A maker of servo drives sells to machine builders, directly and through automation dealers. Its customers need a flange-mounted AC servo motor with a holding brake, an absolute encoder and a toothed pulley already fitted. It drives gantry and lift axes that must not drop when power fails. It works among coolant and dust at up to 40 °C, without a fan, and bolts to a thick metal plate.

It fits existing machines:
- **Mounting:** 176 mm square face with its corners inside a 230 mm circle, four M12 bolts on a 200 mm circle, 114.3 mm pilot.
- **Shaft end:** also sold bare, so 35 x 79 mm with a 10 x 8 x 55 mm key and an M8 end hole.
- **Belt:** 8M round-tooth, 34 teeth. It runs in a band 70 mm wide, centred 66 mm ahead of the face, and the driven pulley guides it.
- **Cables:** an MS3102A22-22P power socket and CM10 sockets of 2 and 10 pins.
- **Amplifier:** 200 V class, 28 A continuous, 80 A peak; 24 V, 2 A for the brake; 5 V and a 3.6 V back-up battery for the encoder.

The maker turns, mills, grinds, cuts gears, winds and assembles. It buys castings, forgings, extrusions, presswork, mouldings, sheet metal, sintered parts, rubber, plating and circuit boards.

| Need | Target |
|---|---|
| Continuous output | 5 kW: 23.9 N m at 2000 r/min |
| Peak torque; top speed | 71.6 N m; 3000 r/min |
| Belt pull; thrust | 2058 N; 980 N |
| Bearing life, full belt pull, 2000 r/min | 15,000 h |
| Holding torque without power | at least 40 N m |
| Belt movement when held | at most 0.5 mm |
| Position | kept with power off; at least 200,000 steps a turn |
| Sealing | IP67, except at the shaft |
| Length behind; ahead of face | 280; 120 mm |
| Height above shaft axis | 160 mm |
| Mass with pulley | 34 kg |
| Volume; factory cost | 3,000 a year; €700 |

---

## What the belt and the torque ask

The belt's pitch radius is 43.3 mm, so peak torque needs 71.6 / 0.0433 = 1,654 N of net pull. With 2,058 N in total, the slack side keeps (2,058 − 1,654) / 2 = 202 N. That is enough to stay taut, so the pull is a real working load and not a rare one.

With bearings centred 17.5 and 195.5 mm behind the face, the front one carries 2,058 × 261.5 / 178 = 3,023 N and the rear one 965 N.

## Fitting motor, brake and encoder into 280 mm

| Choice | Taken | Alternative | Why it loses |
|---|---|---|---|
| Rotor | Surface magnets | Induction cage | Its extra losses arise in the rotor, which a sealed, fanless body cools worst |
| Winding | Twelve coils, one per tooth | Overlapping coils | Heads must cross: about 9 mm more at each end |
| Brake | Around the rear bearing | Behind it | Bearing, spring and web add about 21 mm |
| Body | Extruded frame, cast ends | Frame and rear bracket in one casting | 146 mm deep at 1° of draft leaves 2.5 mm a side to cut away |
| Encoder | Optical disc | Resolver read to 16 bits | 65,536 steps, too few |

The body ends 253 mm behind the face. Either longer layout would fit alone, but both together would reach about 292 mm.

## Torque from a 1 mm air gap

The stack is 160 mm outside, 112 mm inside and 96 mm long. Eight poles of 6 mm magnet sit on a 97 mm core under a 0.5 mm band, which leaves 56 − 55 = 1.0 mm of gap. I estimate 1.0 N m per ampere, so 24 A gives rated torque and 72 A the peak. Both need testing.

Each coil has 56 turns of 1.15 mm wire, with four coils in parallel to a phase. That is 6 A in 1.04 mm², or 5.8 A/mm². At about 0.085 Ω a phase when hot, copper loss is 3 × 24² × 0.085 = 147 W. Ribs on the frame shed part of it, and the mounting plate must take much of the rest.

At 3000 r/min the magnets (1.23 kg at a radius of 51.5 mm) put 997 N into the band. Over 48 mm² that is 21 MPa.

## Keeping the stator tight and true

The stack is 0.25 mm larger than the frame's bore. Aluminium grows about 11.6 × 10⁻⁶ per K more than steel, so the fit lasts 135 K, to 155 °C. At the loosest limits, 0.17 mm, it lasts to about 112 °C. The frame's temperature at full load must be worked out, and the laminations' ±0.06 mm narrowed if it comes near that.

The fit stretches the frame, so the seats for its neighbours are bored afterwards, true to the stator. Spigots with 0.02 mm of play then centre the rotor.

## Shaft, bearings and pulley

The weakest plain section is the 34.6 mm undercut at the shoulder: 2,058 N × 62 mm / 4,067 mm³ = 31 MPa. With the peak torque's 9 MPa of shear, and tripled for the notch, that is about 105 MPa, against some 200 MPa that C45 endures in reversed bending.

The front 6308 takes thrust both ways. Its ring is only 0.03 mm tight in the aluminium flange, a grip that is gone after about 33 K of warming. The ring therefore stands 0.2 mm proud and a screwed retainer clamps it. The rear 6205 slides against a wave spring in a steel sleeve, so the shaft can grow.

The pulley reaches 27 mm past the shaft end to cover the belt's band. It is shrunk on 0.04 mm tight, so reversals do not work the key. An end plate backs this up.

## A brake that fails safe

Eight springs, each compressed 4.8 mm at 38.8 N/mm, give 1,490 N. Two faces at 56 mm mean radius and a friction of 0.28 hold 2 × 0.28 × 1,490 × 0.056 = 46.7 N m. At a friction of 0.35 it is 58 N m, which the parts must carry.

The lined disc slides on a splined hub. Its 0.12 mm of lash at 30 mm radius, plus 0.1 mm at the armature's notches at 67.5 mm, lets the belt move 0.24 mm.

The coil takes 34 W, or 1.4 A. Hot, at 21.6 V and over the widest gap, I estimate a pull of 1,640 N against the springs' 1,490 N. That margin is thin, so each set of spacers is ground to its own armature and disc, which holds the 0.3 mm gap within 0.05.

## Position

Two 18-bit optical sensors read the disc at opposite points, and their mean cancels its run-out. Two magnetic sensors count turns on the amplifier's battery. The hub's screw is stainless, so it does not lead the brake's stray field to them.

## Pieces, materials and processes

At 3,000 a year the €700 decides the tooling. Costly tools go where one motor uses many pieces or where walls are thin. The large castings come from gravity dies, which cost far less than pressure dies.

| Pieces | Material | Process | What it asks of the shape |
|---|---|---|---|
| Flange, rear bracket, brake housing | A356 | Gravity die, machined | Draft; 1.1 mm stock on cut faces |
| Frame | 6063-T6 | Extruded, sawn, bored | One section; screw ports along it |
| Encoder cover, power base | A380 | Pressure die casting | Thin walls, 0.5 mm stock |
| 192 laminations; seat washers | M400-50A; DC01 | Stamped | One outline |
| Slot liners; base gasket | PET; NBR | Die-cut | Flat blanks |
| Tooth caps, carriers, magnet cage | PBT-GF30 | Moulded | Draft on the taller walls |
| Bus rings | Copper | Laser-cut, rolled | Straight strip with tabs |
| Shaft, sleeve, brake hub, pulley | C45 | Turned; then ground, hobbed or milled | Run-outs, chamfers |
| Rotor core, magnet body | S235 | Turned | Round sections |
| Armature, brake disc, counter plate | S235 | Laser-cut, ground | Flat plates |
| Spacers | 11SMnPb30 | Turned, ground in sets | Plain ends |
| Linings | Bakelite | Pressed, faced | Flat rings |
| Encoder hub | C360 brass | Turned | Tapered bore |
| Bearing retainer, end plate | S235 | Laser-cut, zinc-plated | Flat plates |
| Brake springs | Spring steel | Coiled | Closed ends |
| Encoder board | FR4 | Etched, populated | Flat, round |

Bearings, magnets, seals, sockets, the rear bearing's wave spring, keys and screws are bought.

## Leads and sealing

Four 3.3 mm² leads run from the power socket to a keyed plug, which passes through a window in the bracket. Three go on to the bus rings and one to an earth screw. The brake has two leads and the encoder six cores, each set with its own plug.

O-rings lie on the spigots: 2 mm cord in a 1.55 mm space on the body, and 1.5 mm cord in 1.15 mm under the encoder cover. Gaskets lie under the sockets and the power base, and bonded seals under the brake's screws.

## Assembly and service

1. Wind and cast the stator, shrink it into the frame, and finish the frame's seats.
2. Fit bearing and rotor to the flange, then guide the frame over the rotor.
3. Screw on the bracket and connect the power socket.
4. Fit the brake hub and rear bearing. Slide on the housing with its brake, turning the shaft until the spline meshes.
5. Fit the encoder, close the cover, test, and shrink on the pulley.

Two short screws hold the bracket when the housing comes off. The encoder must come off first. Its cone has no key, so its angle to the magnets is measured again afterwards.

## Check against the brief

- **Continuous output at 40 °C:** to be tested. It depends on the mounting plate. PET liners also hold the winding to about 130 °C, below what its wire allows.
- **Peak torque:** to be tested; 72 A of the 80 A available.
- **3000 r/min:** to be tested. The winding gives 134 V at 2000 r/min and so 201 V here, and the amplifier must weaken the field.
- **Belt pull:** met; about 105 MPa in the shaft's notch, of some 200 MPa.
- **Thrust:** met; 6.4 MPa on the circlip's groove, where C45 yields at about 300 MPa, and 245 N on each retainer screw, which bears about 4,000 N.
- **Bearing life:** met for fatigue; (40.5 / 3.02)³ million turns is about 20,000 h. The sealed grease's life at running heat is still to be worked out. Constant full thrust, added to the wave spring's 200 N, would cut it to about 10,000 h, so the buyer must say how long thrust acts.
- **Holding torque:** met by calculation, 46.7 N m; the lining's friction and the hot release are to be tested.
- **Belt movement when held:** met, 0.24 mm.
- **Position:** met, 262,144 steps, with turns counted on the battery.
- **IP67:** to be tested.
- **Length:** met, 253 mm behind and 106 mm ahead.
- **Height:** met, 141 mm.
- **Mass:** met, at most 30.5 kg.
- **Interfaces:** met; 176 mm face within 230 mm, 13.5 mm holes on 200 mm, 114.29 mm pilot, 35 × 79 mm shaft end with its key and M8 hole, 34 teeth of 8M over 80 mm, and the sockets named.
- **Volume and cost:** not costed, so €700 is not shown; material, bought parts, labour and tooling must be summed before release. Gravity dies, the extrusion and laser-cut copper suit the volume.

One more point is open: the pulley hides the lip seal, so changing the seal means heating and pulling a shrunk pulley. The buyer has yet to be asked whether service can do that.

design.py (build123d, millimetres) builds the pieces and their assembly, and ends with product, the parts list, where each made piece names the folder of its shop programs. Its other words: bodies: what moves as one, the first standing still; joins: how the copies of a body hold; joints: a tree, each at 0 in the pose drawn; after: joints that move first; stops: copies that meet at the end of a range; springs: their two ends; cables: drawn only; order: each copy with the way it comes from, and how far; show: about six seconds of the product at work; stands: false if it is held, hung or bolted down; mounted: what a wall, door or bench holds; in_place: wound, tied or threaded where it sits; carries: the load of its use; yearly: how many are made in a year; spec: the ratings, loads, sizes and flows of such a product; drives: what moves each axis; tools: tool points with their payload; tolerances: datums, sizes and fits that matter, by piece. Part 1 of 3:

FILE: design.py
"""5 kW flange-mounted AC servo motor with holding brake, absolute encoder and toothed pulley.

The motor's own frame: z runs rearward along the shaft from the mounting face, y points to the sockets.
"""

from functools import cache
from math import acos, atan, copysign, cos, degrees, radians, sin, sqrt, tan

from build123d import *


def polar(radius, angle):
    return radius * cos(radians(angle)), radius * sin(radians(angle))


def around(radius, angles):
    return [polar(radius, angle) for angle in angles]


def spread(count, first=0):
    return [first + 360 * k / count for k in range(count)]


def square(half):
    return [(half, half), (-half, half), (-half, -half), (half, -half)]


# ---- Threads: pitch, tap drill and clearance hole
PITCH = {2.5: 0.45, 3: 0.5, 4: 0.7, 5: 0.8, 6: 1.0, 8: 1.25}
TAP_DRILL = {2.5: 2.05, 3: 2.5, 4: 3.3, 5: 4.2, 6: 5.0, 8: 6.8}
CLEAR = {2.5: 2.9, 3: 3.4, 4: 4.5, 5: 5.5, 6: 6.6, 8: 9.0}
TAP_ROOM = 1.6  # pitches of drilled hole under a tap
DRILL_POINT = 140
LEAD_IN = 0.5
EDGE_BREAK = 0.3  # on the cut outer edges of flange and frame, which are drawn sharp
STOCK, DIE_STOCK = 1.1, 0.5  # on the machined faces of gravity and of pressure die castings
DRAFT_OUT, DRAFT_IN, DRAFT_LOW = 1, 2, 5

# ---- Stations behind the mounting face
FLANGE_T, FRAME_Z, BRACKET_Z, HOUSING_Z, COVER_Z, BODY_L = 18, 19.5, 135.5, 165.5, 213.5, 253
FRAME_L, BRACKET_L, COVER_L = BRACKET_Z - FRAME_Z, HOUSING_Z - BRACKET_Z, BODY_L - COVER_Z

# ---- Mounting face: the 176 frame size, four M12 bolts
FLANGE_W, FLANGE_CORNER_D, FLANGE_BLEND, MOUNT_PCD, MOUNT_D = 176, 230, 4, 200, 13.5
PILOT_D, PILOT_H = 114.29, 3  # 114.3 +0/-0.025
AXIS_H = FLANGE_W / 2
MOUNT_HOLES = around(MOUNT_PCD / 2, spread(4, 45))

# ---- Outline of frame, bracket and housing
BODY_W, RELIEF_R, EDGE_R = 170, 15, 1.5
TOP = BODY_W / 2
RELIEF_X = MOUNT_HOLES[0][0] - RELIEF_R
FLAT_W, RIB_W, RIB_X, RIB_R, LAND_X = 20, 3.2, (16.4, 24.4, 32.4), 0.4, 39
TIE_R, TIE_ANGLES, SHORT_ANGLES = 90, spread(4, 31), spread(2, 149)
TIES, SHORTS = around(TIE_R, TIE_ANGLES), around(TIE_R, SHORT_ANGLES)
PORTS = TIES + around(TIE_R, spread(4, 59))
PORT_THREAD = 22
FRONT_SEAT, TIE_SEAT, SCREW_POCKET_W, NOTCH_L, NOTCH_W = 11, 196.5, 18.5, 13, 15.5

# ---- Spigots and their O-rings, which are stretched 2 % and squeezed 20 %
SPIGOT_D, SPIGOT_L, SEAL_LEAD = 161, 6, (0.75, 1.8)  # the lead-in opens wider than the ring: radial, axial
SPIGOT_PLAY, COVER_PLAY = 0.02, 0.1  # the body's three spigots centre the rotor in the stator
CORD, GROOVE_DEEP, GROOVE_W, GROOVE_AT = 2, 1.55, 2.6, 1.8
PROFILE_BORE, LAND_Z = 150, 26.5  # the land between the flange's spigot and the stack keeps the extruded bore

STACK_Z, SHEET, SHEETS, TEETH = 33, 0.5, 192, 12
STACK_L = SHEET * SHEETS
STACK_END = STACK_Z + STACK_L
TOOTH_ANGLES = spread(TEETH, 15)
STATOR_D, STATOR_BORE, SHRINK_FIT = 160, 112, 0.25  # the aluminium frame keeps its grip on the stack up to 155 C
DOWEL_D, DOWEL_L, DOWEL_FIT, DOWEL_PLAY = 3, 12, 0.02, 0.1
DOWEL_R, DOWEL_ANGLE = 78, TOOTH_ANGLES[0]  # one dowel clocks the stator while the frame is hot
STATOR_DOWEL = polar(DOWEL_R, DOWEL_ANGLE)
TOOTH_W, TIP_BACK, YOKE_AT, SLOT_MOUTH, SLOT_R = 15, 57.5, 70.5, 3.5, 0.5
LINER_T, LINER_R, LINER_OVER, LINER_LEGS = 0.35, 0.4, 1, (6.4, 11.1)
CAP_WALL, CAP_H, SADDLE_H, SADDLE_R, CAP_WIDTHS, CAP_DRAFT = 1.3, 13, 3, 2, (27, 35), 0.6
COIL_WIRE, COIL_BUILD, RESIN_D = 1.15, (5.2, 9.4), 149  # 56 turns, at the tooth's tip and at its root; 3 mm stay free for the needle

# ---- Bus rings of copper strip, whose tabs stand 4.5 clear of the carrier for welding
BUS_Z, BUS_FLOOR, BUS_WALL, BUS_WALL_H, BUS_PITCH, BUS_SKIRT, TAIL_HOLE = STACK_END + CAP_H, 1.5, 1.2, 3, 4, 2.5, 1.4
STRIP_T, STRIP_H, TAB_W, TAB_H, RESIN_COVER = 0.91, 4, 3, 7.5, 1.5
RING_Z = BUS_Z + BUS_FLOOR
CHANNEL_R = {name: 59.5 + k * BUS_PITCH for k, name in enumerate(("star", "W", "V", "U"))}
STRIP_R = {name: r + 0.1 for name, r in CHANNEL_R.items()}  # the inner face, on which the coils' tails lie
TAIL_ANGLES = {"star": TOOTH_ANGLES, **{phase: [a + aside for a in TOOTH_ANGLES[k::3]] for k, (phase, aside) in enumerate((("U", 14), ("V", 10), ("W", -10)))}}
TAILS = [(STRIP_R[name] - COIL_WIRE / 2, angle) for name, angles in TAIL_ANGLES.items() for angle in angles]
FIRST_TAB = {"star": TOOTH_ANGLES[3], "U": 112, "V": 117.5, "W": 124}  # on a phase ring it takes the lead
RECEPTACLE, RECEPTACLE_Y, WAY_PITCH, POWER_PLUG_L, POWER_NOSE_L = (24.3, 8.5, 14), 54, 5.7, 12, 7  # four ways in a row

# ---- Rotor; it is balanced to G2.5 with putty under the rims of the core's two recesses
POLES, MAGNET_T, MAGNET_ARC, MAGNET_L, SKEW, BAND_T, GLUE = 8, 6, 40, 47.5, 7.5, 0.5, 0.03
CORE_D, CORE_BORE, CORE_Z, CORE_FIT, CORE_RIM_D, CORE_RIM_T, BALANCE_D, BALANCE_DEEP = 97, 45, 33.5, 0.04, 101, 1, 84, 3
CAGE_T, CAGE_WALL, CAGE_PLAY, FINGER_L = 1.5, 3, 0.1, 3
MAGNET_Z, MAGNETS_L = CORE_Z + CORE_RIM_T, 2 * MAGNET_L + CAGE_T
CORE_L = CORE_RIM_T + MAGNETS_L

# ---- Bearings and lip seal: bore, outside, width
FRONT_BEARING, FRONT_BEARING_Z = (40, 90, 23), 6  # 6308
REAR_BEARING, REAR_BEARING_Z = (25, 52, 15), 188  # 6205; the brake's disc passes over it
BEARING_FIT, BEARING_GRIP, BEARING_NIP = 0.01, 0.03, 0.2  # on the shaft; in the flange (N7); the front ring stands proud of its boss for the retainer
SLEEVE_D, SLEEVE_FIT, BEARING_SLIDE = 58, 0.1, 0.03  # the rear ring slides in a steel sleeve, which is tight up to 140 C; its bore is sized last, in the housing
LIP_SEAL = (40, 60, 8)
RETAINER_Z = FRONT_BEARING_Z + FRONT_BEARING[2]
BOSS_Z = RETAINER_Z - BEARING_NIP
RETAINER_D, RETAINER_BORE, RETAINER_T, RETAINER_THREAD = 111, 78, 3.42, 10
RETAINER_HOLES = around(49.8, spread(4, 45))
WAVE_GAP, WAVE_PRESS = 2, 0.15
FLANGE_WEB, FLANGE_RECESS, FLANGE_RIB_W, FLANGE_RIB_Z = 7, 1, 5, 17

# ---- Shaft: 35 x 79 end with a 10 x 5 x 55 keyway and an M8 end hole
SHAFT_D, SHAFT_END, SHAFT_SHOULDER, SHAFT_TAIL, UNDERCUT_W, UNDERCUT_DEEP = 35, -79, -4, 217, 4, 0.2
COLLAR_D, NECK_D, HUB_SEAT_D, ABUTMENT_D, ABUTMENT_Z, STUB_D, STUB_Z = 50, 40, 35, 31, 183, 20, 206
CONE_D, CONE_TAPER = 12, 1 / 10  # the encoder's seat
HUB_Z, HUB_L = 159, 20
PULLEY_KEY, PULLEY_KEY_Z, PULLEY_KEYWAY = (10, 8, 55), -48.5, (5, 3.3)  # width, height, length; middle; depth in shaft and hub
HUB_KEY, HUB_KEY_Z, HUB_KEYWAY = (8, 7, 18), HUB_Z + HUB_L / 2, (4, 3.3)
FRONT_CLIP, HUB_CLIP = (37.5, 50, 1.75), (33, 43, 1.5)  # DIN 471: groove, outside, thickness
CLIP_PLAY, SLIP_FIT, END_THREAD, TAIL_THREAD = 0.1, 0.03, 21, 11

# ---- Pulley for an HTD 8M belt: the H8M groove of ISO 13050, with its round seat and rounded tips
PULLEY_Z, PULLEY_L, PULLEY_TEETH, PULLEY_D = -106, 80, 34, 85.2
BELT_SEAT_R, BELT_GROOVE_DEEP, TOOTH_TIP_R = 2.65, 3.6, 0.95
BELT_SEAT_AT = PULLEY_D / 2 - BELT_GROOVE_DEEP + BELT_SEAT_R
PULLEY_BORE_D = SHAFT_D - 0.04  # shrunk on at 200 C, so that reversals don't work the key
PULLEY_RECESS_D, PULLEY_RECESS = 62, SHAFT_END - PULLEY_Z
END_PLATE_D, END_PLATE_T, PULLEY_THREAD = 61.5, 4.76, 13
PULLEY_HOLES = around(24, spread(3, 90))

# ---- Rear bracket
BRACKET_BORE, BRACKET_PAD_H = 150.6, TOP + 0.8  # the pad holds the power base clear of the frame's ribs
WINDOW_W, WINDOW_L, WINDOW_R, WINDOW_Z = 28, 12.5, 5, RING_Z + RECEPTACLE[1] / 2
TONGUE_Z, TONGUE_T, TONGUE_W, EARTH_R, EARTH_ANGLE, EARTH_BOSS_D, EARTH_BOSS_H, LUG_T = 18.3, 3.5, 16, 44, 45, 11, 3, 0.8
EARTH_AT = polar(EARTH_R, EARTH_ANGLE)

# ---- Brake housing
HOUSING_L, HOUSING_WALL, HOUSING_SEAT, HOUSING_BOSS_Z, HOUSING_BOSS_D, STUB_HOLE_D = 42, 3.8, 37.5, 19.5, 66, 22
COVER_SEAT = COVER_Z - HOUSING_Z
BEARING_FLOOR = REAR_BEARING_Z + REAR_BEARING[2] + WAVE_GAP - HOUSING_Z
ENCODER_FLOOR, COVER_SPIGOT_D, COVER_SPIGOT_L, CARRIER_SEAT_D = 43, 70, 5, 62
SMALL_CORD, SMALL_GROOVE_DEEP, SMALL_GROOVE_W = 1.5, 1.15, 2.1
EAR_R, SPOT_FACE_D, SPOT_FACE_Z = 44, 12.5, HOUSING_L - STOCK
COVER_HOLES, COVER_THREAD = around(EAR_R, spread(4, 45)), 6
BOARD_HOLES, BOARD_THREAD = around(26, spread(3, 90)), 5.7

# ---- Brake
BRAKE_D, BRAKE_BORE, BRAKE_BODY_L, BRAKE_GAP, BRAKE_BOLT_R, REGISTER_L = 154, 73, 23, 0.3, 67.5, 5
COIL_GROOVE, COIL_GROOVE_DEEP, COIL_EDGE, COIL_SUNK, TAPE_T, POTTING_WALL = (50.5, 63), 16, 0.3, 1, 0.3, 0.5
ARMATURE_T, COUNTER_D, COUNTER_T, COUNTER_BORE, DISC_D, DISC_T, LINING_BORE, LINING_T, LINING_GLUE = 7.5, 148, 6, 72, 124, 3, 100, 2.5, 0.05
BRAKE_Z = HOUSING_Z + HOUSING_SEAT - BRAKE_BODY_L
ARMATURE_Z = BRAKE_Z - BRAKE_GAP - ARMATURE_T
DISC_Z = ARMATURE_Z - LINING_T - LINING_GLUE - DISC_T
SPACER_Z = DISC_Z - LINING_GLUE - LINING_T
SPACER_L = BRAKE_Z - SPACER_Z  # each set is ground to its own armature and lined disc, which keeps the gap within 0.05
SPACER_D, SPACER_BORE, SPACER_PLAY, SPACER_THREAD = 9, 5.3, 0.1, 10
SPACER_ANGLES, BRAKE_SCREW_ANGLES, BRAKE_THREAD = spread(3, 90), spread(4, 45), 10
SPACERS, BRAKE_SCREWS = around(BRAKE_BOLT_R, SPACER_ANGLES), around(BRAKE_BOLT_R, BRAKE_SCREW_ANGLES)
SPRING_R, SPRING_D, SPRING_WIRE, SPRING_COILS, SPRING_FREE = 43.5, 10, 1.8, 5, 21.1
SPRINGS = around(SPRING_R, spread(8, 22.5))
SPRING_POCKET_D, SPRING_POCKET = 10.5, 16
SPRING_L = SPRING_POCKET + BRAKE_GAP
SPLINE_M, SPLINE_TEETH, SPLINE_ANGLE, SPLINE_LASH, SPLINE_LEAD = 1.5, 40, 20, 0.12, 1.5  # with the armature's play, the braked shaft turns 0.3 degrees
SPLINE_R = SPLINE_M * SPLINE_TEETH / 2
HUB_D, DISC_BORE = 2 * (SPLINE_R + SPLINE_M), 57.8
BRAKE_DOWEL, BRAKE_DOWEL_OUT, DOWEL_BOSS_D, DOWEL_BOSS_H = (0, -SPRING_R), 4.5, 9, 4.5
COIL_HEADER, HEADER_POCKET_D, HEADER_FLOOR, LEAD_HOLE_D = (4.5, 5.9, 6), 9.525, 55, 3.5  # two ways at 2 pitch, straight under the brake socket

# ---- Encoder cover, and the encoder
COVER_D, COVER_WALL, COVER_EDGE_R, EAR_D, EAR_T, COVER_FLAT = 76, 3, 5, 11, 4, 32
ENCODER_HUB_Z, ENCODER_HUB_D, DISC_FLANGE_D, DISC_FLANGE_T, CODE_Z, CODE_DISC = 207, 18, 28, 2, 223, (14, 42, 1)
TURN_MAGNET, TURN_ANGLES = (14, 19, 1.5), (0, 90)
TURN_SENSORS = around(8.5, TURN_ANGLES)  # these count whole turns on the battery
CARRIER_H, CARRIER_WALL, POST_D, BOARD_D, BOARD_T, BOARD_BORE, BOARD_HOLE_D = 13.5, 1.8, 8.4, 60, 1.6, 10, 3.2
BOARD_Z = COVER_Z + CARRIER_H
PEGS, PEG_D, PEG_BOSS_D, PEG_PLAY = around(28, (30, 150)), 2, 3.2, 0.1
SENSORS, SENSOR = [(0, 17), (0, -17)], (5, 5, 1)  # the mean of two opposite readings is free of the disc's run-out
HEADER_AT, HEADER, PLUG_FIT = (0, -18), (8, 2.9, 4.25), 0.04  # JST SH, six ways

# ---- Power base and its MS3102A22-22P socket
POWER_Z, BASE_H, GASKET_T = 140.5, 32.2, 0.8
FOOT_W, FOOT_FROM, FOOT_TO, FOOT_T, FOOT_BLEND = 82, -4, 25, 7, 7
TOWER_W, TOWER_FRONT, TOWER_BULGE, TOWER_BACK, TOWER_R, TOWER_DRAFT = 44, -21.3, 2.4, 21.7, 2.5, 1.2
BASE_FLOOR, BASE_ROOM_W, BASE_BOSS_D, BASE_CORE_AT, BASE_CORE_D, BASE_CORE_H = 4, 36, 6.4, 17.3, 4.6, 18
BASE_HOLES, BASE_THREAD = [(x, y) for y in (1, 20) for x in (-36, 36)], 9.5
SEAT_W, SEAT_T, SEAT_R, SEAT_HOLE_D = 10, 1.2, 5, 5.3
BASE_GASKET, BASE_GASKET_R, BASE_GASKET_T, BASE_RECESS = (35, 20), 4, 1.5, 1.2
POWER_FLANGE_W, POWER_FLANGE_T, POWER_HOLES, POWER_THREAD = 41.3, 3.2, square(31.75 / 2), 8
POWER_SHELL_D, POWER_SHELL_BORE, POWER_SHELL_H, POWER_TAIL_D, POWER_PINS, POWER_CUPS = 34.9, 30.2, 19, 28, square(5), 14
POWER_H = BRACKET_PAD_H + BASE_H + GASKET_T

# ---- CM10 sockets of brake and encoder
SIGNAL_FLANGE_W, SIGNAL_FLANGE_T, SIGNAL_HOLES, SIGNAL_THREAD = 23.5, 2, square(8.6), 5.9
SIGNAL_SHELL_D, SIGNAL_SHELL_BORE, SIGNAL_SHELL_H, SIGNAL_TAIL_D, SIGNAL_HOLE_D, SIGNAL_CUPS = 14.3, 12, 8, 12, 12.5, 8
BRAKE_SOCKET_X, BRAKE_SOCKET_Z, BRAKE_PAD_H, PAD_W = 44, 186.5, 86.1, 24
ENCODER_SOCKET_Z, ENCODER_PAD_H = 239.5, 40.1
BRAKE_PINS = [(0, -2.2), (0, 2.2)]
ENCODER_PINS = [(2 * (k - (count - 1) / 2), y) for count, y in ((3, -2), (4, 0), (3, 2)) for k in range(count)]

# ---- Standard parts
PAN_SCREW = (5, 2.1, 2.9)  # ISO 7045 M2.5: head, its height, cross recess
CAP_SCREW = {3: (5.5, 2.5), 4: (7, 3), 5: (8.5, 4), 6: (10, 5), 8: (13, 6)}  # ISO 4762: head, key
LOCK_WASHER = {4: (4.1, 7, 1.2), 5: (5.1, 8.8, 1.6), 8: (8.1, 12.7, 2)}  # DIN 7980, as closed rings
BONDED_SEAL = (6.7, 11, 1)  # M6
COUNTERSINK = {4: 8.96, 5: 11.2}  # ISO 10642


# ======== Sketches and cutters that several pieces share


def outline(points, plane=Plane.XY):
    """A polygon; a third number rounds that corner."""
    with BuildSketch() as sketch:
        Polygon(*[p[:2] for p in points], align=None)
        for x, y, radius in (p for p in points if len(p) > 2):
            fillet(sketch.vertices().sort_by_distance((x, y, 0))[0], radius)
    return plane * sketch.sketch


def half_section(points):
    """The (radius, z) section of a round piece."""
    return outline(points, Plane.XZ)


def ring(bore, outside, z=0):
    with BuildSketch(Plane.XY.offset(z)) as sketch:
        Circle(outside / 2)
        Circle(bore / 2, mode=Mode.SUBTRACT)
    return sketch.sketch


def circles(places, d, plane=Plane.XY):
    with BuildSketch(plane) as sketch:
        with Locations(*places):
            Circle(d / 2)
    return sketch.sketch


def level(z):
    return Plane.XY.offset(z)


def top_plane(height, x=0, z=0):
    """A face on the sockets' side: its x is the motor's, its y points forward."""
    return Plane((x, height, z), x_dir=(1, 0, 0), z_dir=(0, 1, 0))


def lean(angle, length):
    return length * tan(radians(angle))


def drill_depth(size, thread):
    """How deep the tap drill's point goes under a thread of this length."""
    return thread + TAP_ROOM * PITCH[size] + TAP_DRILL[size] / 2 / tan(radians(DRILL_POINT / 2))


@cache
def tapped(size, thread):
    """A blind tapped hole, from z = 0 downward."""
    core, floor = TAP_DRILL[size] / 2, -thread - TAP_ROOM * PITCH[size]
    with BuildPart() as hole:
        revolve(half_section([(0, 0), (size / 2, 0), (size / 2, -thread), (core, -thread), (core, floor), (0, -drill_depth(size, thread))]), Axis.Z)
    return hole.part


def drilled(d, depth):
    """A blind hole from z = 0 downward, this deep to the drill's point."""
    with BuildPart() as hole:
        revolve(half_section([(0, 0), (d / 2, 0), (d / 2, d / 2 / tan(radians(DRILL_POINT / 2)) - depth), (0, -depth)]), Axis.Z)
    return hole.part


def facing_front(places, z):
    return [Location((x, y, z), (180, 0, 0)) for x, y in places]


def facing_rear(places, z):
    return [Location((x, y, z)) for x, y in places]


def corner_reliefs(z=0):
    with BuildSketch(level(z)) as sketch:
        with Locations(*square(RELIEF_X + 30)):
            RectangleRounded(60, 60, RELIEF_R)
    return sketch.sketch


def body_outline(z=0):
    """A square with its corners relieved for the mounting bolts."""
    with BuildSketch(level(z)) as sketch:
        Rectangle(BODY_W, BODY_W)
        add(corner_reliefs(), mode=Mode.SUBTRACT)
        fillet([v for v in sketch.vertices() if max(abs(v.X), abs(v.Y)) > TOP - 0.01], EDGE_R)
    return sketch.sketch


def edge_pockets(angles, width, z):
    """Pockets for screw heads, each open to the nearest side."""
    with BuildSketch(level(z)) as sketch:
        for angle in angles:
            side = 90 * round(angle / 90)
            with Locations(Vector(polar(TIE_R, angle)) + Vector(polar(10, side))):
                SlotCenterToCenter(20, width, rotation=side)
    return sketch.sketch


def spigot(d, root, way, length=SPIGOT_L, play=SPIGOT_PLAY):
    """The (radius, z) line of a spigot, from its tip to its root."""
    r = (d - play) / 2
    return [(r - LEAD_IN, root + way * length), (r, root + way * (length - LEAD_IN)), (r, root)]


def recess(mouth, way, depth):
    """The (radius, z) line of a body spigot's seat, from its mouth to its floor."""
    return [(SPIGOT_D / 2 + SEAL_LEAD[0], mouth), (SPIGOT_D / 2, mouth + way * SEAL_LEAD[1]), (SPIGOT_D / 2, mouth + way * depth)]


def seal_groove(d, root, way, width=GROOVE_W, deep=GROOVE_DEEP):
    """The floor of a spigot's O-ring groove: its radius, and the z of both walls."""
    return d / 2 - deep, *sorted((root + way * GROOVE_AT, root + way * (GROOVE_AT + width)))


def groove_section(groove):
    r, z0, z1 = groove
    return half_section([(r, z0), (r + 2, z0), (r + 2, z1), (r, z1)])


def waste(line, z, reach=130):
    """All that a lathe takes off between this outside line and the plane at z."""
    return half_section([(line[0][0], z), *line, (reach, line[-1][1]), (reach, z)])


def bore_section(line):
    return half_section([(0, line[0][1]), *line, (0, line[-1][1])])


def keyway(bore, key, depth):
    """A hub's keyway, toward -y."""
    return outline([(x, y) for x, y in ((-key[0] / 2, 0), (-key[0] / 2, -bore / 2 - depth), (key[0] / 2, -bore / 2 - depth), (key[0] / 2, 0))])


# ======== Flange

FLANGE_TIP = FRAME_Z + SPIGOT_L
FLANGE_GROOVE = seal_groove(SPIGOT_D, FRAME_Z, 1)
FLANGE_REAR = [(72, FLANGE_TIP), *spigot(SPIGOT_D, FRAME_Z, 1)]
FLANGE_FRONT = [(0, -PILOT_H), (PILOT_D / 2 - 0.3, -PILOT_H), (PILOT_D / 2, 0.3 - PILOT_H), (PILOT_D / 2, 0)]
FRONT_SEAT_R = (FRONT_BEARING[1] - BEARING_GRIP) / 2
FLANGE_BORE = [(FRONT_SEAT_R + LEAD_IN, BOSS_Z), (FRONT_SEAT_R, BOSS_Z - LEAD_IN), (FRONT_SEAT_R, FRONT_BEARING_Z),
               (RETAINER_BORE / 2, FRONT_BEARING_Z), (RETAINER_BORE / 2, FRONT_BEARING_Z - 0.8), (LIP_SEAL[1] / 2, FRONT_BEARING_Z - 0.8),
               (LIP_SEAL[1] / 2, LEAD_IN - PILOT_H), (LIP_SEAL[1] / 2 + LEAD_IN, -PILOT_H)]


def flange_outline(more=0, z=0):
    with BuildSketch(level(z)) as sketch:
        Rectangle(FLANGE_W + 2 * more, FLANGE_W + 2 * more)
        Circle(FLANGE_CORNER_D / 2 + more, mode=Mode.INTERSECT)
        fillet(sketch.vertices(), FLANGE_BLEND + more)
    return sketch.sketch


@cache
def flange_casting():
    s, front, rear = STOCK, -PILOT_H - STOCK, BOSS_Z + STOCK
    seal, seat, pilot, ring_r = LIP_SEAL[1] / 2 - s, FRONT_BEARING[1] / 2 - s, PILOT_D / 2 + s, SPIGOT_D / 2 + s
    with BuildPart() as casting:
        extrude(flange_outline(2 * s, -s), FRAME_Z + 2 * s, taper=2.5)
        extrude(circles([(0, 0)], 2 * 78, level(-s)), FRAME_Z + 2 * s, mode=Mode.SUBTRACT)
        # pilot, seal boss, web, bearing boss and spigot
        revolve(half_section([(seal, front), (35, front), (35.6, FLANGE_RECESS, 2), (50.4, FLANGE_RECESS, 2), (51, front), (pilot, front), (pilot + 0.3, -s, 1.5),
                              (84, -s), (84, FRAME_Z + s), (ring_r + 0.3, FRAME_Z + s, 1.5), (ring_r, FLANGE_TIP + s), (75.3, FLANGE_TIP + s), (74.5, FLANGE_WEB, 3),
                              (52, FLANGE_WEB, 3), (51, rear), (seat, rear), (seat - 0.8, FRONT_BEARING_Z + s, 1.5), (seal - 0.6, FRONT_BEARING_Z + s)]), Axis.Z)
        with BuildSketch(level(FLANGE_WEB - 1)):
            with PolarLocations(62.5, 8):
                Rectangle(27, FLANGE_RIB_W + 1)
        extrude(amount=FLANGE_RIB_Z - FLANGE_WEB + 1, taper=2.5)
        fillet(casting.edges().filter_by(GeomType.LINE).filter_by_position(Axis.Z, FLANGE_WEB - 0.01, FLANGE_WEB + 0.01).filter_by(lambda e: e.length > 15), 1.5)
        extrude(circles(RETAINER_HOLES, 11.5, level(FLANGE_WEB - 1)), rear - FLANGE_WEB + 1, taper=2)
    return casting.part


def make_flange():
    with BuildPart() as flange:
        add(flange_casting())
        extrude(flange_outline(z=-PILOT_H), BOSS_Z + PILOT_H, mode=Mode.INTERSECT)
        revolve(waste(FLANGE_FRONT, -10), Axis.Z, mode=Mode.SUBTRACT)
        revolve(waste(FLANGE_REAR, 40), Axis.Z, mode=Mode.SUBTRACT)
        revolve(groove_section(FLANGE_GROOVE), Axis.Z, mode=Mode.SUBTRACT)
        revolve(bore_section(FLANGE_BORE), Axis.Z, mode=Mode.SUBTRACT)
        extrude(corner_reliefs(FLANGE_T), FRAME_Z - FLANGE_T, mode=Mode.SUBTRACT)
        extrude(edge_pockets(TIE_ANGLES, SCREW_POCKET_W, 0), FRONT_SEAT, mode=Mode.SUBTRACT)
        extrude(circles(MOUNT_HOLES, MOUNT_D), FRAME_Z, mode=Mode.SUBTRACT)
        extrude(circles(TIES, CLEAR[8]), FRAME_Z, mode=Mode.SUBTRACT)
        with Locations(*facing_rear(RETAINER_HOLES, BOSS_Z)):
            add(tapped(4, RETAINER_THREAD), mode=Mode.SUBTRACT)
    return flange.part


def make_bearing_retainer():
    with BuildPart() as retainer:
        extrude(ring(RETAINER_BORE, RETAINER_D), RETAINER_T)
        with Locations(*facing_rear(RETAINER_HOLES, RETAINER_T)):
            CounterSinkHole(CLEAR[4] / 2, COUNTERSINK[4] / 2, counter_sink_angle=90)
    return retainer.part


# ======== Frame

# The stator stretches the frame, so the spigots' seats are sized last: after it is shrunk in, and true to its bore
FRAME_BORES = [[*recess(FRAME_L, -1, SPIGOT_L), (STATOR_D / 2, FRAME_L - SPIGOT_L - LEAD_IN), (STATOR_D / 2, STACK_Z - FRAME_Z), (PROFILE_BORE / 2 - 0.5, STACK_Z - FRAME_Z)],
               [*recess(0, 1, LAND_Z - FRAME_Z), (PROFILE_BORE / 2 - 0.5, LAND_Z - FRAME_Z)]]


@cache
def frame_profile():
    """The extrusion: grooves whose floors lie on one cylinder, and eight screw ports."""
    edges = [FLAT_W / 2, *(x + side * RIB_W / 2 for x in RIB_X for side in (-1, 1)), LAND_X]
    with BuildSketch() as grooves:
        for x0, x1 in zip(edges[::2], edges[1::2]):
            for side in spread(4):
                with Locations(Rot(0, 0, side)):
                    with Locations(((x0 + x1) / 2, TOP), (-(x0 + x1) / 2, TOP)):
                        Rectangle(x1 - x0, 24)
        Circle(TOP, mode=Mode.SUBTRACT)
    with BuildSketch() as profile:
        add(body_outline())
        add(grooves.sketch, mode=Mode.SUBTRACT)
        across = lambda v: min(abs(v.X), abs(v.Y))
        on_top = lambda v: max(abs(v.X), abs(v.Y)) > TOP - 0.01
        fillet([v for v in profile.vertices() if across(v) < LAND_X + 1 and (on_top(v) or across(v) > edges[0] + 1)], RIB_R)
        Circle(PROFILE_BORE / 2, mode=Mode.SUBTRACT)
        add(circles(PORTS, TAP_DRILL[8]), mode=Mode.SUBTRACT)
    return profile.sketch


def make_frame():
    with BuildPart() as frame:
        extrude(frame_profile(), FRAME_L, dir=(0, 0, 1))
        for line in FRAME_BORES:
            revolve(bore_section(line), Axis.Z, mode=Mode.SUBTRACT)
        extrude(circles([STATOR_DOWEL], DOWEL_D - DOWEL_FIT), STACK_Z - FRAME_Z, mode=Mode.SUBTRACT)
        extrude(circles(TIES, 8), PORT_THREAD, mode=Mode.SUBTRACT)
        extrude(circles(TIES + SHORTS, 8, level(FRAME_L)), -PORT_THREAD, mode=Mode.SUBTRACT)
    return frame.part


# ======== Rear bracket

BRACKET_FRONT = [(72, -SPIGOT_L), *spigot(SPIGOT_D, 0, -1)]
BRACKET_REAR = [(72, BRACKET_L + SPIGOT_L), *spigot(SPIGOT_D, BRACKET_L, 1)]
BRACKET_GROOVES = seal_groove(SPIGOT_D, 0, -1), seal_groove(SPIGOT_D, BRACKET_L, 1)
BRACKET_WINDOW_Z, WINDOW_DEEP = WINDOW_Z - BRACKET_Z, 13.5
BRACKET_TAPS = [(x, POWER_Z - BRACKET_Z + y) for x, y in BASE_HOLES]
EARTH_Z = TONGUE_Z - EARTH_BOSS_H


def window(plane):
    with BuildSketch(plane) as sketch:
        RectangleRounded(WINDOW_W, WINDOW_L, WINDOW_R)
    return sketch.sketch


@cache
def bracket_casting():
    front, rear, back = -SPIGOT_L - STOCK, BRACKET_L + SPIGOT_L + STOCK, TONGUE_Z + TONGUE_T
    inner, outer, parting = BRACKET_BORE / 2, SPIGOT_D / 2 + STOCK, BRACKET_L + STOCK
    with BuildSketch(level(back)) as opening:  # open from behind, but for the tongue of the earth screw
        Circle(inner)
        with PolarLocations(EARTH_R + 20, 1, EARTH_ANGLE):
            SlotCenterToCenter(40, TONGUE_W, mode=Mode.SUBTRACT)
        fillet([v for v in opening.vertices() if Vector(v.X, v.Y).length > inner - 0.01 and v.Y > 1], 6)
    with BuildPart() as casting:
        extrude(body_outline(parting), -BRACKET_L - 2 * STOCK, taper=DRAFT_OUT)
        with BuildSketch(level(parting)):  # the pad under the power base
            with Locations((0, BRACKET_PAD_H - 3)):
                Rectangle(FOOT_W, 2 * (3 + STOCK + lean(DRAFT_OUT, BRACKET_L)))
        extrude(amount=-BRACKET_L - 2 * STOCK, taper=DRAFT_OUT)
        revolve(bore_section([(outer, front), (outer + 0.3, -STOCK, 1.5), (outer + 2, -STOCK), (outer + 2, parting), (outer + 0.3, parting, 1.5), (outer, rear)]), Axis.Z)
        revolve(bore_section([(inner + 0.2 + lean(DRAFT_OUT, TONGUE_Z - front), front), (inner + 0.2, TONGUE_Z)]), Axis.Z, mode=Mode.SUBTRACT)
        revolve(bore_section([(inner, back), (inner + lean(DRAFT_IN, rear - back), rear)]), Axis.Z, mode=Mode.SUBTRACT)
        extrude(opening.sketch, -TONGUE_T, taper=-degrees(atan(0.2 / TONGUE_T)), mode=Mode.SUBTRACT)
        extrude(circles([EARTH_AT], EARTH_BOSS_D, level(TONGUE_Z)), -EARTH_BOSS_H, taper=DRAFT_LOW)
    return casting.part


def make_rear_bracket():
    with BuildPart() as bracket:
        add(bracket_casting())
        revolve(waste(BRACKET_FRONT, -10), Axis.Z, mode=Mode.SUBTRACT)
        revolve(waste(BRACKET_REAR, 40), Axis.Z, mode=Mode.SUBTRACT)
        for groove in BRACKET_GROOVES:
            revolve(groove_section(groove), Axis.Z, mode=Mode.SUBTRACT)
        extrude(circles(TIES + SHORTS, CLEAR[8]), BRACKET_L, mode=Mode.SUBTRACT)
        split(bisect_by=top_plane(BRACKET_PAD_H), keep=Keep.BOTTOM)
        extrude(window(top_plane(BRACKET_PAD_H, z=BRACKET_WINDOW_Z)), -WINDOW_DEEP, mode=Mode.SUBTRACT)
        with Locations(*[top_plane(BRACKET_PAD_H, x, z).location for x, z in BRACKET_TAPS]):
            add(tapped(5, BASE_THREAD), mode=Mode.SUBTRACT)
        extrude(circles([EARTH_AT], 4, level(EARTH_Z)), EARTH_BOSS_H + TONGUE_T, mode=Mode.SUBTRACT)
    return bracket.part


# ======== Brake housing

HOUSING_TIP = COVER_SEAT + COVER_SPIGOT_L
HOUSING_MOUTH, HOUSING_RECESS = 157.8, [*recess(0, 1, SPIGOT_L + 1), (77, SPIGOT_L + 1)]
HOUSING_REGISTER = [(BRAKE_D / 2 + 0.05 + LEAD_IN, HOUSING_SEAT - REGISTER_L), (BRAKE_D / 2 + 0.05, HOUSING_SEAT - REGISTER_L + LEAD_IN),
                    (BRAKE_D / 2 + 0.05, HOUSING_SEAT), (58, HOUSING_SEAT)]
REAR_SEAT_R, SLEEVE_L = SLEEVE_D / 2, BEARING_FLOOR - HOUSING_BOSS_Z
HOUSING_BORE = [(REAR_SEAT_R + LEAD_IN, HOUSING_BOSS_Z), (REAR_SEAT_R, HOUSING_BOSS_Z + LEAD_IN), (REAR_SEAT_R, BEARING_FLOOR), (STUB_HOLE_D / 2, BEARING_FLOOR),
                (STUB_HOLE_D / 2, ENCODER_FLOOR)]
HOUSING_REAR = [(20, HOUSING_TIP), *spigot(COVER_SPIGOT_D, COVER_SEAT, 1, COVER_SPIGOT_L, COVER_PLAY)]
HOUSING_GROOVE = seal_groove(COVER_SPIGOT_D, COVER_SEAT, 1, SMALL_GROOVE_W, SMALL_GROOVE_DEEP)
CARRIER_SEAT = [(CARRIER_SEAT_D / 2 + 0.3, HOUSING_TIP), (CARRIER_SEAT_D / 2, HOUSING_TIP - 0.3), (CARRIER_SEAT_D / 2, COVER_SEAT), (20, COVER_SEAT)]
BRAKE_SOCKET_AT = (BRAKE_SOCKET_X, BRAKE_SOCKET_Z - HOUSING_Z)
PAD_FRONT, SOCKET_HOLE_DEEP, DOWEL_HOLE_DEEP = BRAKE_SOCKET_AT[1] - PAD_W / 2, 28, BRAKE_DOWEL_OUT + 1.5


def corner_steps(places, width, z):
    """Room for screw heads, each open to the side and to the corner's relief."""
    with BuildSketch(level(z)) as sketch:
        with Locations(*[tuple(v + copysign(15 - width / 2, v) for v in place) for place in places]):
            RectangleRounded(30, 30, width / 2)
    return sketch.sketch


def ears(width, z):
    """The four lugs by which the encoder cover is screwed on."""
    with BuildSketch(level(z)) as sketch:
        with PolarLocations(EAR_R - 4, len(COVER_HOLES), 45):
            SlotCenterToCenter(8, width)
    return sketch.sketch


@cache
def housing_body():
    with BuildPart() as body:
        extrude(body_outline(-STOCK), HOUSING_L + STOCK, taper=DRAFT_OUT)
        fillet(body.edges().group_by(Axis.Z)[-1], 0.7)
    return body.part


@cache
def housing_notches():
    """Room for the heads of the bracket's own two screws."""
    with BuildPart() as notches:
        extrude(corner_steps(SHORTS, NOTCH_W, -STOCK), NOTCH_L + STOCK, taper=3)
    return notches.part


@cache
def housing_casting():
    floor, boss, tip = HOUSING_L - HOUSING_WALL, HOUSING_BOSS_Z - STOCK, HOUSING_TIP + STOCK
    mouth, seat, stub = HOUSING_MOUTH / 2, REAR_SEAT_R - STOCK, STUB_HOLE_D / 2 - STOCK
    with BuildPart() as casting:
        add(housing_body())
        with BuildSketch(level(-STOCK)):  # the pad of the brake socket
            with Locations((BRAKE_SOCKET_X - 0.7, TOP - 2)):
                RectangleRounded(PAD_W + 0.6, 2 * (BRAKE_PAD_H + STOCK + 0.6 - TOP + 2), 1)
        extrude(amount=PAD_FRONT + PAD_W + STOCK, taper=DRAFT_OUT)
        extrude(corner_steps(TIES, SCREW_POCKET_W, TIE_SEAT - HOUSING_Z), HOUSING_L, taper=-3, mode=Mode.SUBTRACT)
        add(housing_notches(), mode=Mode.SUBTRACT)
        revolve(half_section([(0, floor), (COVER_D / 2 + 3, floor), (COVER_D / 2 + 3, HOUSING_L), (COVER_D / 2 + 0.3, HOUSING_L, 1.5), (COVER_D / 2, COVER_SEAT + STOCK),
                              (COVER_SPIGOT_D / 2 + STOCK + 0.2, COVER_SEAT + STOCK, 1.5),
                              (COVER_SPIGOT_D / 2 + STOCK, tip), (0, tip)]), Axis.Z)
        extrude(ears(EAR_D + 1, HOUSING_L), COVER_SEAT + STOCK - HOUSING_L, taper=3)
        with BuildSketch(level(HOUSING_L)):  # the boss behind the brake's dowel
            with Locations((BRAKE_DOWEL[0], BRAKE_DOWEL[1] + 4)):
                SlotCenterToCenter(8, DOWEL_BOSS_D, rotation=90)
        extrude(amount=DOWEL_BOSS_H, taper=3)
        revolve(bore_section([(mouth, -STOCK), (mouth - lean(DRAFT_OUT, floor), floor, 1.5), (HOUSING_BOSS_D / 2 + 0.7, floor, 1.5), (HOUSING_BOSS_D / 2, boss), (seat, boss),
                              (seat - 0.7, BEARING_FLOOR - STOCK, 1.5), (stub, BEARING_FLOOR - STOCK), (stub - 0.4, ENCODER_FLOOR),
                              (CARRIER_SEAT_D / 2 - STOCK - 0.4, ENCODER_FLOOR, 1.5), (CARRIER_SEAT_D / 2 - STOCK, tip)]), Axis.Z, mode=Mode.SUBTRACT)
        extrude(circles(BOARD_HOLES, POST_D + 1.6, level(ENCODER_FLOOR)), COVER_SEAT + STOCK - ENCODER_FLOOR, taper=DRAFT_LOW)
        with BuildSketch(level(floor)):  # four pads seat the brake
            with PolarLocations(70, 4, BRAKE_SCREW_ANGLES[0]):
                RectangleRounded(20, 16, 3)
        extrude(amount=HOUSING_SEAT - STOCK - floor, taper=10)
        with BuildSketch(level(floor)):  # and four lugs centre it
            with PolarLocations(BRAKE_D / 2 + 1.5, 4, BRAKE_SCREW_ANGLES[0]):
                RectangleRounded(6, 9, 1.5)
        extrude(amount=HOUSING_SEAT - REGISTER_L - floor, taper=DRAFT_LOW)
    return casting.part


def make_brake_housing():
    x, z = BRAKE_SOCKET_AT
    with BuildPart() as housing:
        add(housing_casting())
        split(bisect_by=Plane.XY, keep=Keep.TOP)
        for line in (HOUSING_RECESS, HOUSING_BORE, CARRIER_SEAT):
            revolve(bore_section(line), Axis.Z, mode=Mode.SUBTRACT)
        revolve(half_section([*HOUSING_REGISTER, (HOUSING_REGISTER[-1][0], HOUSING_REGISTER[0][1])]), Axis.Z, mode=Mode.SUBTRACT)
        extrude(circles([(0, 0)], HOUSING_BOSS_D + 4, level(HOUSING_BOSS_Z)), -2 * STOCK, mode=Mode.SUBTRACT)
        revolve(waste(HOUSING_REAR, 60), Axis.Z, mode=Mode.SUBTRACT)
        revolve(groove_section(HOUSING_GROOVE), Axis.Z, mode=Mode.SUBTRACT)
        split(bisect_by=top_plane(BRAKE_PAD_H), keep=Keep.BOTTOM)
        with BuildSketch(top_plane(TOP, x, 0)):
            Rectangle(PAD_W + 6, 2 * PAD_FRONT)
        extrude(amount=4, mode=Mode.SUBTRACT)
        extrude(circles([(0, 0)], SIGNAL_HOLE_D, top_plane(BRAKE_PAD_H, x, z)), -SOCKET_HOLE_DEEP, mode=Mode.SUBTRACT)
        with Locations(*[top_plane(BRAKE_PAD_H, x + u, z + v).location for u, v in SIGNAL_HOLES]):
            add(tapped(2.5, SIGNAL_THREAD), mode=Mode.SUBTRACT)
        extrude(circles(TIES, CLEAR[8]), TIE_SEAT - HOUSING_Z, mode=Mode.SUBTRACT)
        extrude(circles(BRAKE_SCREWS, CLEAR[6], level(HOUSING_L)), HOUSING_SEAT - HOUSING_L, mode=Mode.SUBTRACT)
        extrude(circles(BRAKE_SCREWS, SPOT_FACE_D, level(SPOT_FACE_Z)), HOUSING_L - SPOT_FACE_Z, mode=Mode.SUBTRACT)
        with Locations(*facing_rear(COVER_HOLES, COVER_SEAT)):
            add(tapped(4, COVER_THREAD), mode=Mode.SUBTRACT)
        with Locations(*facing_rear(BOARD_HOLES, COVER_SEAT)):
            add(tapped(3, BOARD_THREAD), mode=Mode.SUBTRACT)
        with Locations(*facing_front([BRAKE_DOWEL], HOUSING_SEAT)):
            add(drilled(DOWEL_D + DOWEL_PLAY, DOWEL_HOLE_DEEP), mode=Mode.SUBTRACT)
    return housing.part


def make_bearing_sleeve():
    with BuildPart() as liner:
        revolve(sleeve(REAR_BEARING[1] + BEARING_SLIDE, SLEEVE_D + SLEEVE_FIT, SLEEVE_L), Axis.Z)
    return liner.part


# ======== Encoder cover

COVER_BORE = [(COVER_SPIGOT_D / 2 + LEAD_IN, 0), (COVER_SPIGOT_D / 2, 2 * LEAD_IN), (COVER_SPIGOT_D / 2, COVER_SPIGOT_L + 1), (33, COVER_SPIGOT_L + 1)]
COVER_SOCKET_Z = ENCODER_SOCKET_Z - COVER_Z


@cache
def cover_casting():
    mouth, roof = COVER_SPIGOT_D / 2 - DIE_STOCK + 0.1, COVER_L - COVER_WALL
    with BuildPart() as room:
        revolve(bore_section([(mouth, -DIE_STOCK), (mouth - lean(1.6, roof), roof, COVER_EDGE_R - COVER_WALL + 0.5), (1, roof)]), Axis.Z)
        with BuildSketch(level(roof)):  # the wall is thicker where the socket's screws go in
            with Locations((0, COVER_FLAT + 4)):
                RectangleRounded(PAD_W + 2, 9.8, 1.5)
        extrude(amount=COVER_SOCKET_Z - PAD_W / 2 - 2 - roof, taper=DRAFT_IN, mode=Mode.SUBTRACT)
    with BuildPart() as casting:
        revolve(bore_section([(COVER_D / 2, -DIE_STOCK), (COVER_D / 2 - lean(DRAFT_OUT, COVER_L), COVER_L, COVER_EDGE_R), (1, COVER_L)]), Axis.Z)
        with BuildSketch(level(-DIE_STOCK)):
            with Locations((0, ENCODER_PAD_H + 1.1 - 5)):
                RectangleRounded(PAD_W + 1.4, 10, 1.5)
        extrude(amount=COVER_SOCKET_Z + PAD_W / 2 + DIE_STOCK, taper=DRAFT_OUT)
        extrude(ears(EAR_D, -DIE_STOCK), EAR_T + DIE_STOCK, taper=3)
        add(room.part, mode=Mode.SUBTRACT)
    return casting.part


def make_encoder_cover():
    with BuildPart() as cover:
        add(cover_casting())
        split(bisect_by=Plane.XY, keep=Keep.TOP)
        revolve(bore_section(COVER_BORE), Axis.Z, mode=Mode.SUBTRACT)
        extrude(circles(COVER_HOLES, CLEAR[4]), EAR_T, mode=Mode.SUBTRACT)
        split(bisect_by=top_plane(ENCODER_PAD_H), keep=Keep.BOTTOM)
        extrude(circles([(0, 0)], SIGNAL_HOLE_D, top_plane(ENCODER_PAD_H, 0, COVER_SOCKET_Z)), -12, mode=Mode.SUBTRACT)
        with Locations(*[top_plane(ENCODER_PAD_H, u, COVER_SOCKET_Z + v).location for u, v in SIGNAL_HOLES]):
            add(tapped(2.5, SIGNAL_THREAD), mode=Mode.SUBTRACT)
    return cover.part


# ======== Power base: z up from the bracket's pad, y rearward from the socket's axis

BASE_WINDOW_Y = WINDOW_Z - POWER_Z
SEAT_Z = FOOT_T - SEAT_T
SEAT_TURNS = (0, 90, 270, 180)  # each seat's round corner points to the middle of the base


def seat_outline(over=0):
    half = SEAT_W / 2
    return outline([(-half - over, -half - over), (half, -half - over), (half, half, SEAT_R - 0.1), (-half - over, half)])

@cache
def base_room():
    with BuildPart() as room:
        with BuildSketch(level(BASE_H + DIE_STOCK)) as mouth:
            Rectangle(BASE_ROOM_W, BASE_ROOM_W)
            with Locations(*square(POWER_HOLES[0][0] + 3)):
                RectangleRounded(BASE_BOSS_D + 6, BASE_BOSS_D + 6, BASE_BOSS_D / 2, mode=Mode.SUBTRACT)
            fillet([v for v in mouth.vertices() if max(abs(v.X), abs(v.Y)) > BASE_ROOM_W / 2 - 0.01], 2)
        extrude(amount=BASE_FLOOR - BASE_H - DIE_STOCK, taper=1.8)
        fillet(room.edges().group_by(Axis.Z)[0], 0.8)
    return room.part


@cache
def base_casting():
    half, wall = FOOT_W / 2, TOWER_W / 2 - lean(TOWER_DRAFT, FOOT_T)
    middle, length = (FOOT_FROM + FOOT_TO) / 2, FOOT_TO - FOOT_FROM
    with BuildPart() as foot:
        with BuildSketch():
            with Locations(((half + wall - 3) / 2, middle)):
                RectangleRounded(half - wall + 3, length, 1.5)
        extrude(amount=FOOT_T + FOOT_BLEND, taper=2)
        extrude(outline([(wall - 0.4, FOOT_T, FOOT_BLEND), (half + 2, FOOT_T), (half + 2, 20), (wall - 0.9, 20)], Plane.XZ), 30, both=True, mode=Mode.SUBTRACT)
        mirror(about=Plane.YZ)
    with BuildPart() as casting:
        with BuildSketch() as tower:
            with BuildLine():
                ThreePointArc((-TOWER_W / 2, TOWER_FRONT), (0, TOWER_FRONT - TOWER_BULGE), (TOWER_W / 2, TOWER_FRONT))
                Polyline((TOWER_W / 2, TOWER_FRONT), (TOWER_W / 2, TOWER_BACK), (-TOWER_W / 2, TOWER_BACK), (-TOWER_W / 2, TOWER_FRONT))
            make_face()
            fillet(tower.vertices(), TOWER_R)
        extrude(amount=BASE_H + DIE_STOCK, dir=(0, 0, 1), taper=TOWER_DRAFT)
        add(foot.part)
        add(base_room(), mode=Mode.SUBTRACT)
        with BuildSketch():  # the gasket's recess
            with Locations((0, BASE_WINDOW_Y)):
                RectangleRounded(BASE_GASKET[0] + 1.5, BASE_GASKET[1] + 1.5, 4)
        extrude(amount=BASE_RECESS, taper=10, mode=Mode.SUBTRACT)
        with BuildSketch():  # feet and corner posts are cored from below
            with Locations((-wall - 3.5, middle), (wall + 3.5, middle)):
                RectangleRounded(9, length - 6, 2)
        extrude(amount=FOOT_T - 2.5, taper=DRAFT_LOW, mode=Mode.SUBTRACT)
        extrude(circles(square(BASE_CORE_AT), BASE_CORE_D), BASE_CORE_H, taper=DRAFT_IN, mode=Mode.SUBTRACT)
        extrude(window(Plane((0, BASE_WINDOW_Y, BASE_FLOOR))), -BASE_FLOOR, taper=-6, mode=Mode.SUBTRACT)
    return casting.part


def make_power_base():
    with BuildPart() as base:
        add(base_casting())
        split(bisect_by=level(BASE_H), keep=Keep.BOTTOM)
        with BuildSketch(level(SEAT_Z)):
            with Locations(*[Location(place, turn) for place, turn in zip(BASE_HOLES, SEAT_TURNS)]):
                add(seat_outline(over=2))
        extrude(amount=FOOT_BLEND, mode=Mode.SUBTRACT)
        extrude(circles(BASE_HOLES, CLEAR[5]), FOOT_T, mode=Mode.SUBTRACT)
        with Locations(*facing_rear(POWER_HOLES, BASE_H)):
            add(tapped(3, POWER_THREAD), mode=Mode.SUBTRACT)
    return base.part


SEAT_HALF = SEAT_W / 2 - 0.2
SEAT_WASHER = [(-SEAT_HALF, -SEAT_HALF, 0.8), (SEAT_HALF, -SEAT_HALF, 0.6), (SEAT_HALF, SEAT_HALF, SEAT_HALF), (-SEAT_HALF, SEAT_HALF, 0.6)]


def make_seat_washer():
    with BuildPart() as washer:
        extrude(outline(SEAT_WASHER), SEAT_T)
        Hole(SEAT_HOLE_D / 2)
    return washer.part


def make_base_gasket():
    with BuildPart() as gasket:
        with BuildSketch():
            RectangleRounded(*BASE_GASKET, BASE_GASKET_R)
        extrude(amount=BASE_GASKET_T)
        extrude(window(Plane.XY), BASE_GASKET_T, mode=Mode.SUBTRACT)
    return gasket.part


# ======== Stator


def slot_corners():
    """One slot from its mouth round to its mouth, between the teeth at -15 and +15 degrees."""
    turn = radians(180 / TEETH)
    beside = lambda u, v: (u * cos(turn) + v * sin(turn), -u * sin(turn) + v * cos(turn))
    mouth = (TIP_BACK * tan(turn) - SLOT_MOUTH / 2 / cos(turn))
    side = [(STATOR_BORE / 2 - 2, -SLOT_MOUTH / 2), beside(TIP_BACK, mouth), (*beside(TIP_BACK, TOOTH_W / 2), SLOT_R), (*beside(YOKE_AT, TOOTH_W / 2), SLOT_R)]
    return [*side, (YOKE_AT / cos(turn), 0), *[(p[0], -p[1], *p[2:]) for p in reversed(side)]]


def make_lamination():
    with BuildPart() as lamination:
        with BuildSketch():
            add(ring(STATOR_BORE, STATOR_D + SHRINK_FIT))
            with PolarLocations(0, TEETH):
                add(outline(slot_corners()), mode=Mode.SUBTRACT)
            with PolarLocations((DOWEL_R + STATOR_D / 2 + 0.5) / 2, 1, DOWEL_ANGLE):
                SlotCenterToCenter(STATOR_D / 2 + 0.5 - DOWEL_R, DOWEL_D + DOWEL_PLAY, mode=Mode.SUBTRACT)
        extrude(amount=SHEET)
    return lamination.part


LINER_L, LINER_W, TOOTH_MIDDLE = STACK_L + 2 * LINER_OVER, YOKE_AT - TIP_BACK, (TIP_BACK + YOKE_AT) / 2


def make_slot_liner():
    """A channel of film: its back lies on the tooth's flank (y = 0), its legs on tip and yoke."""
    half, t, (tip, yoke) = LINER_W / 2, LINER_T, LINER_LEGS
    with BuildPart() as liner:
        extrude(outline([(-half, tip), (-half, 0, LINER_R + t), (half, 0, LINER_R + t), (half, yoke), (half - t, yoke), (half - t, t, LINER_R),
                         (t - half, t, LINER_R), (t - half, tip)]), LINER_L / 2, both=True)
    return liner.part


def make_tooth_cap():
    """A saddle between two cheeks; x runs outward from the middle of the tooth."""
    half, side = LINER_W / 2, TOOTH_W / 2
    with BuildPart() as cap:
        for way, width in zip((-1, 1), CAP_WIDTHS):
            with BuildSketch():
                with Locations((way * (half + CAP_WALL / 2), 0)):
                    Rectangle(CAP_WALL, width)
            extrude(amount=CAP_H, taper=CAP_DRAFT)
        arch = [(-side, 0), (-side, SADDLE_H, SADDLE_R), (side, SADDLE_H, SADDLE_R), (side, 0), (side - CAP_WALL, 0),
                (side - CAP_WALL - 0.1, SADDLE_H - CAP_WALL, 0.7), (CAP_WALL + 0.1 - side, SADDLE_H - CAP_WALL, 0.7), (CAP_WALL - side, 0)]
        extrude(outline(arch, Plane.YZ), half + 0.3, both=True)
        saddle = cap.faces().filter_by(Axis.Z).filter_by_position(Axis.Z, SADDLE_H - 0.01, SADDLE_H + 0.01)
        fillet(saddle.edges().filter_by(Axis.Y), CAP_WALL / 4)
    return cap.part


def make_coil():
    # the turns are one solid
    half, width, length = LINER_W / 2 - LINER_T, TOOTH_W + 2 * LINER_T, STACK_L + 2 * SADDLE_H
    with BuildPart() as coil:
        for x, build in zip((-half, half), COIL_BUILD):
            with BuildSketch(Plane.YZ.offset(x)):
                RectangleRounded(width + 2 * build, length + 2 * build, SADDLE_R + build)
        loft(ruled=True)
        with BuildSketch(Plane.YZ):
            RectangleRounded(width, length, SADDLE_R)
        extrude(amount=half, both=True, mode=Mode.SUBTRACT)
        chamfer([e for f in coil.faces().filter_by(Axis.X) if f.inner_wires() for e in f.inner_wires()[0].edges()], LINER_R)
    return coil.part


def make_head_resin():
    """The resin that is cast round one end of the winding."""
    with BuildPart() as tooth:
        add(make_tooth_cap())
        with Locations((0, 0, -STACK_L / 2)):
            add(make_coil())
        Box(LINER_W, TOOTH_W + 2 * LINER_T, SADDLE_H - 1, align=(Align.CENTER, Align.CENTER, Align.MIN))
        Box(LINER_W + 0.2, 2 * (TOOTH_W / 2 + LINER_LEGS[1]), LINER_OVER, align=(Align.CENTER, Align.CENTER, Align.MIN))
    with BuildPart() as resin:
        extrude(ring(STATOR_BORE, RESIN_D), CAP_H - 0.1)
        with PolarLocations(TOOTH_MIDDLE, TEETH, TOOTH_ANGLES[0]):
            add(tooth.part, mode=Mode.SUBTRACT)
    return resin.solids().sort_by(SortBy.VOLUME)[-1]


BUS_INNER = STATOR_BORE / 2 - 0.1
BUS_WALLS = [CHANNEL_R["star"] + BUS_PITCH * (k - 0.5) for k in range(5)]


def plug_way(z):
    """The gap in carrier and resin in which the receptacle lies and its plug slides."""
    with BuildSketch(level(z)) as sketch:
        Rectangle(RECEPTACLE[0] + 0.4, TOP, align=(Align.CENTER, Align.MIN))
    return sketch.sketch


def make_bus_carrier():
    with BuildPart() as carrier:
        extrude(ring(2 * (BUS_INNER - BUS_WALL), 2 * BUS_WALLS[-1] + BUS_WALL), BUS_FLOOR)
        extrude(ring(2 * (BUS_INNER - BUS_WALL), 2 * BUS_INNER), -BUS_SKIRT)
        for r in BUS_WALLS:
            extrude(ring(2 * r - BUS_WALL, 2 * r + BUS_WALL, BUS_FLOOR), BUS_WALL_H)
        floor = carrier.edges().filter_by_position(Axis.Z, BUS_FLOOR - 0.01, BUS_FLOOR + 0.01).filter_by(GeomType.CIRCLE)
        fillet(floor.sort_by(SortBy.RADIUS)[1:], BUS_WALL / 4)
        extrude(plug_way(BUS_FLOOR), BUS_WALL_H, mode=Mode.SUBTRACT)
        extrude(circles([polar(radius + 0.1, angle) for radius, angle in TAILS], TAIL_HOLE), BUS_FLOOR, mode=Mode.SUBTRACT)
    return carrier.part


def ring_tabs(name):
    """Where a ring's tabs begin and end, in degrees from its start."""
    wide = degrees(TAB_W / STRIP_R[name])
    return [(a, a + wide) for a in sorted({(angle - FIRST_TAB[name]) % 360 for angle in (FIRST_TAB[name], *TAIL_ANGLES[name])})]


def ring_start(name):
    return FIRST_TAB[name] - ring_tabs(name)[0][1] / 2


def bus_ring(name):
    """A strip on edge, from +x anticlockwise, with a tab for each wire."""
    r, tabs = STRIP_R[name], ring_tabs(name)
    section = lambda height: half_section([(r, 0), (r + STRIP_T, 0), (r + STRIP_T, height), (r, height)])
    with BuildPart() as hoop:
        revolve(section(STRIP_H), Axis.Z, tabs[-1][1])
        for start, end in tabs:
            revolve(section(TAB_H).rotate(Axis.Z, start), Axis.Z, end - start)
    return hoop.part


def make_bus_ring_u():
    return bus_ring("U")


def make_bus_ring_v():
    return bus_ring("V")


def make_bus_ring_w():
    return bus_ring("W")


def make_star_ring():
    return bus_ring("star")


def make_ring_resin():
    """The resin that is cast over rings, tabs and welds, so that nothing live stays bare."""
    with BuildPart() as resin:
        extrude(ring(2 * BUS_WALLS[0] - BUS_WALL, 2 * BUS_WALLS[-1] + BUS_WALL, BUS_WALL_H), TAB_H + RESIN_COVER - BUS_WALL_H)
        for r in CHANNEL_R.values():
            extrude(ring(2 * r - BUS_PITCH + BUS_WALL, 2 * r + BUS_PITCH - BUS_WALL, BUS_WALL_H), BUS_WALL / 4 - BUS_WALL_H)
        extrude(plug_way(0), TAB_H + RESIN_COVER, mode=Mode.SUBTRACT)
        for name in CHANNEL_R:
            add(bus_ring(name), rotation=(0, 0, ring_start(name)), mode=Mode.SUBTRACT)
    return resin.part


def keyed_nose(size, wall, more=0, z=0):
    """The section of a plug's nose: one corner is cut off, so that it goes in one way only."""
    x, y = (size[0] + more) / 2 - wall, size[1] / 2 - wall
    return outline([(-x, -y), (x, -y), (x, y / 2), (x - y / 2, y), (-x, y)], level(z))


def receptacle(size, wall, deep):
    # housing and contacts are one solid
    with BuildPart() as housing:
        Box(*size, align=(Align.CENTER, Align.CENTER, Align.MIN))
        extrude(keyed_nose(size, wall, z=size[2]), -deep, mode=Mode.SUBTRACT)
    return housing.part


def plug(size, wall, deep, length):
    # housing and contacts are one solid
    with BuildPart() as housing:
        Box(size[0], size[1] - wall / 2, length, align=(Align.CENTER, Align.CENTER, Align.MIN))
        extrude(keyed_nose(size, wall, PLUG_FIT), -deep)
    return housing.part


def make_winding_receptacle():
    return receptacle(RECEPTACLE, 1, POWER_NOSE_L)
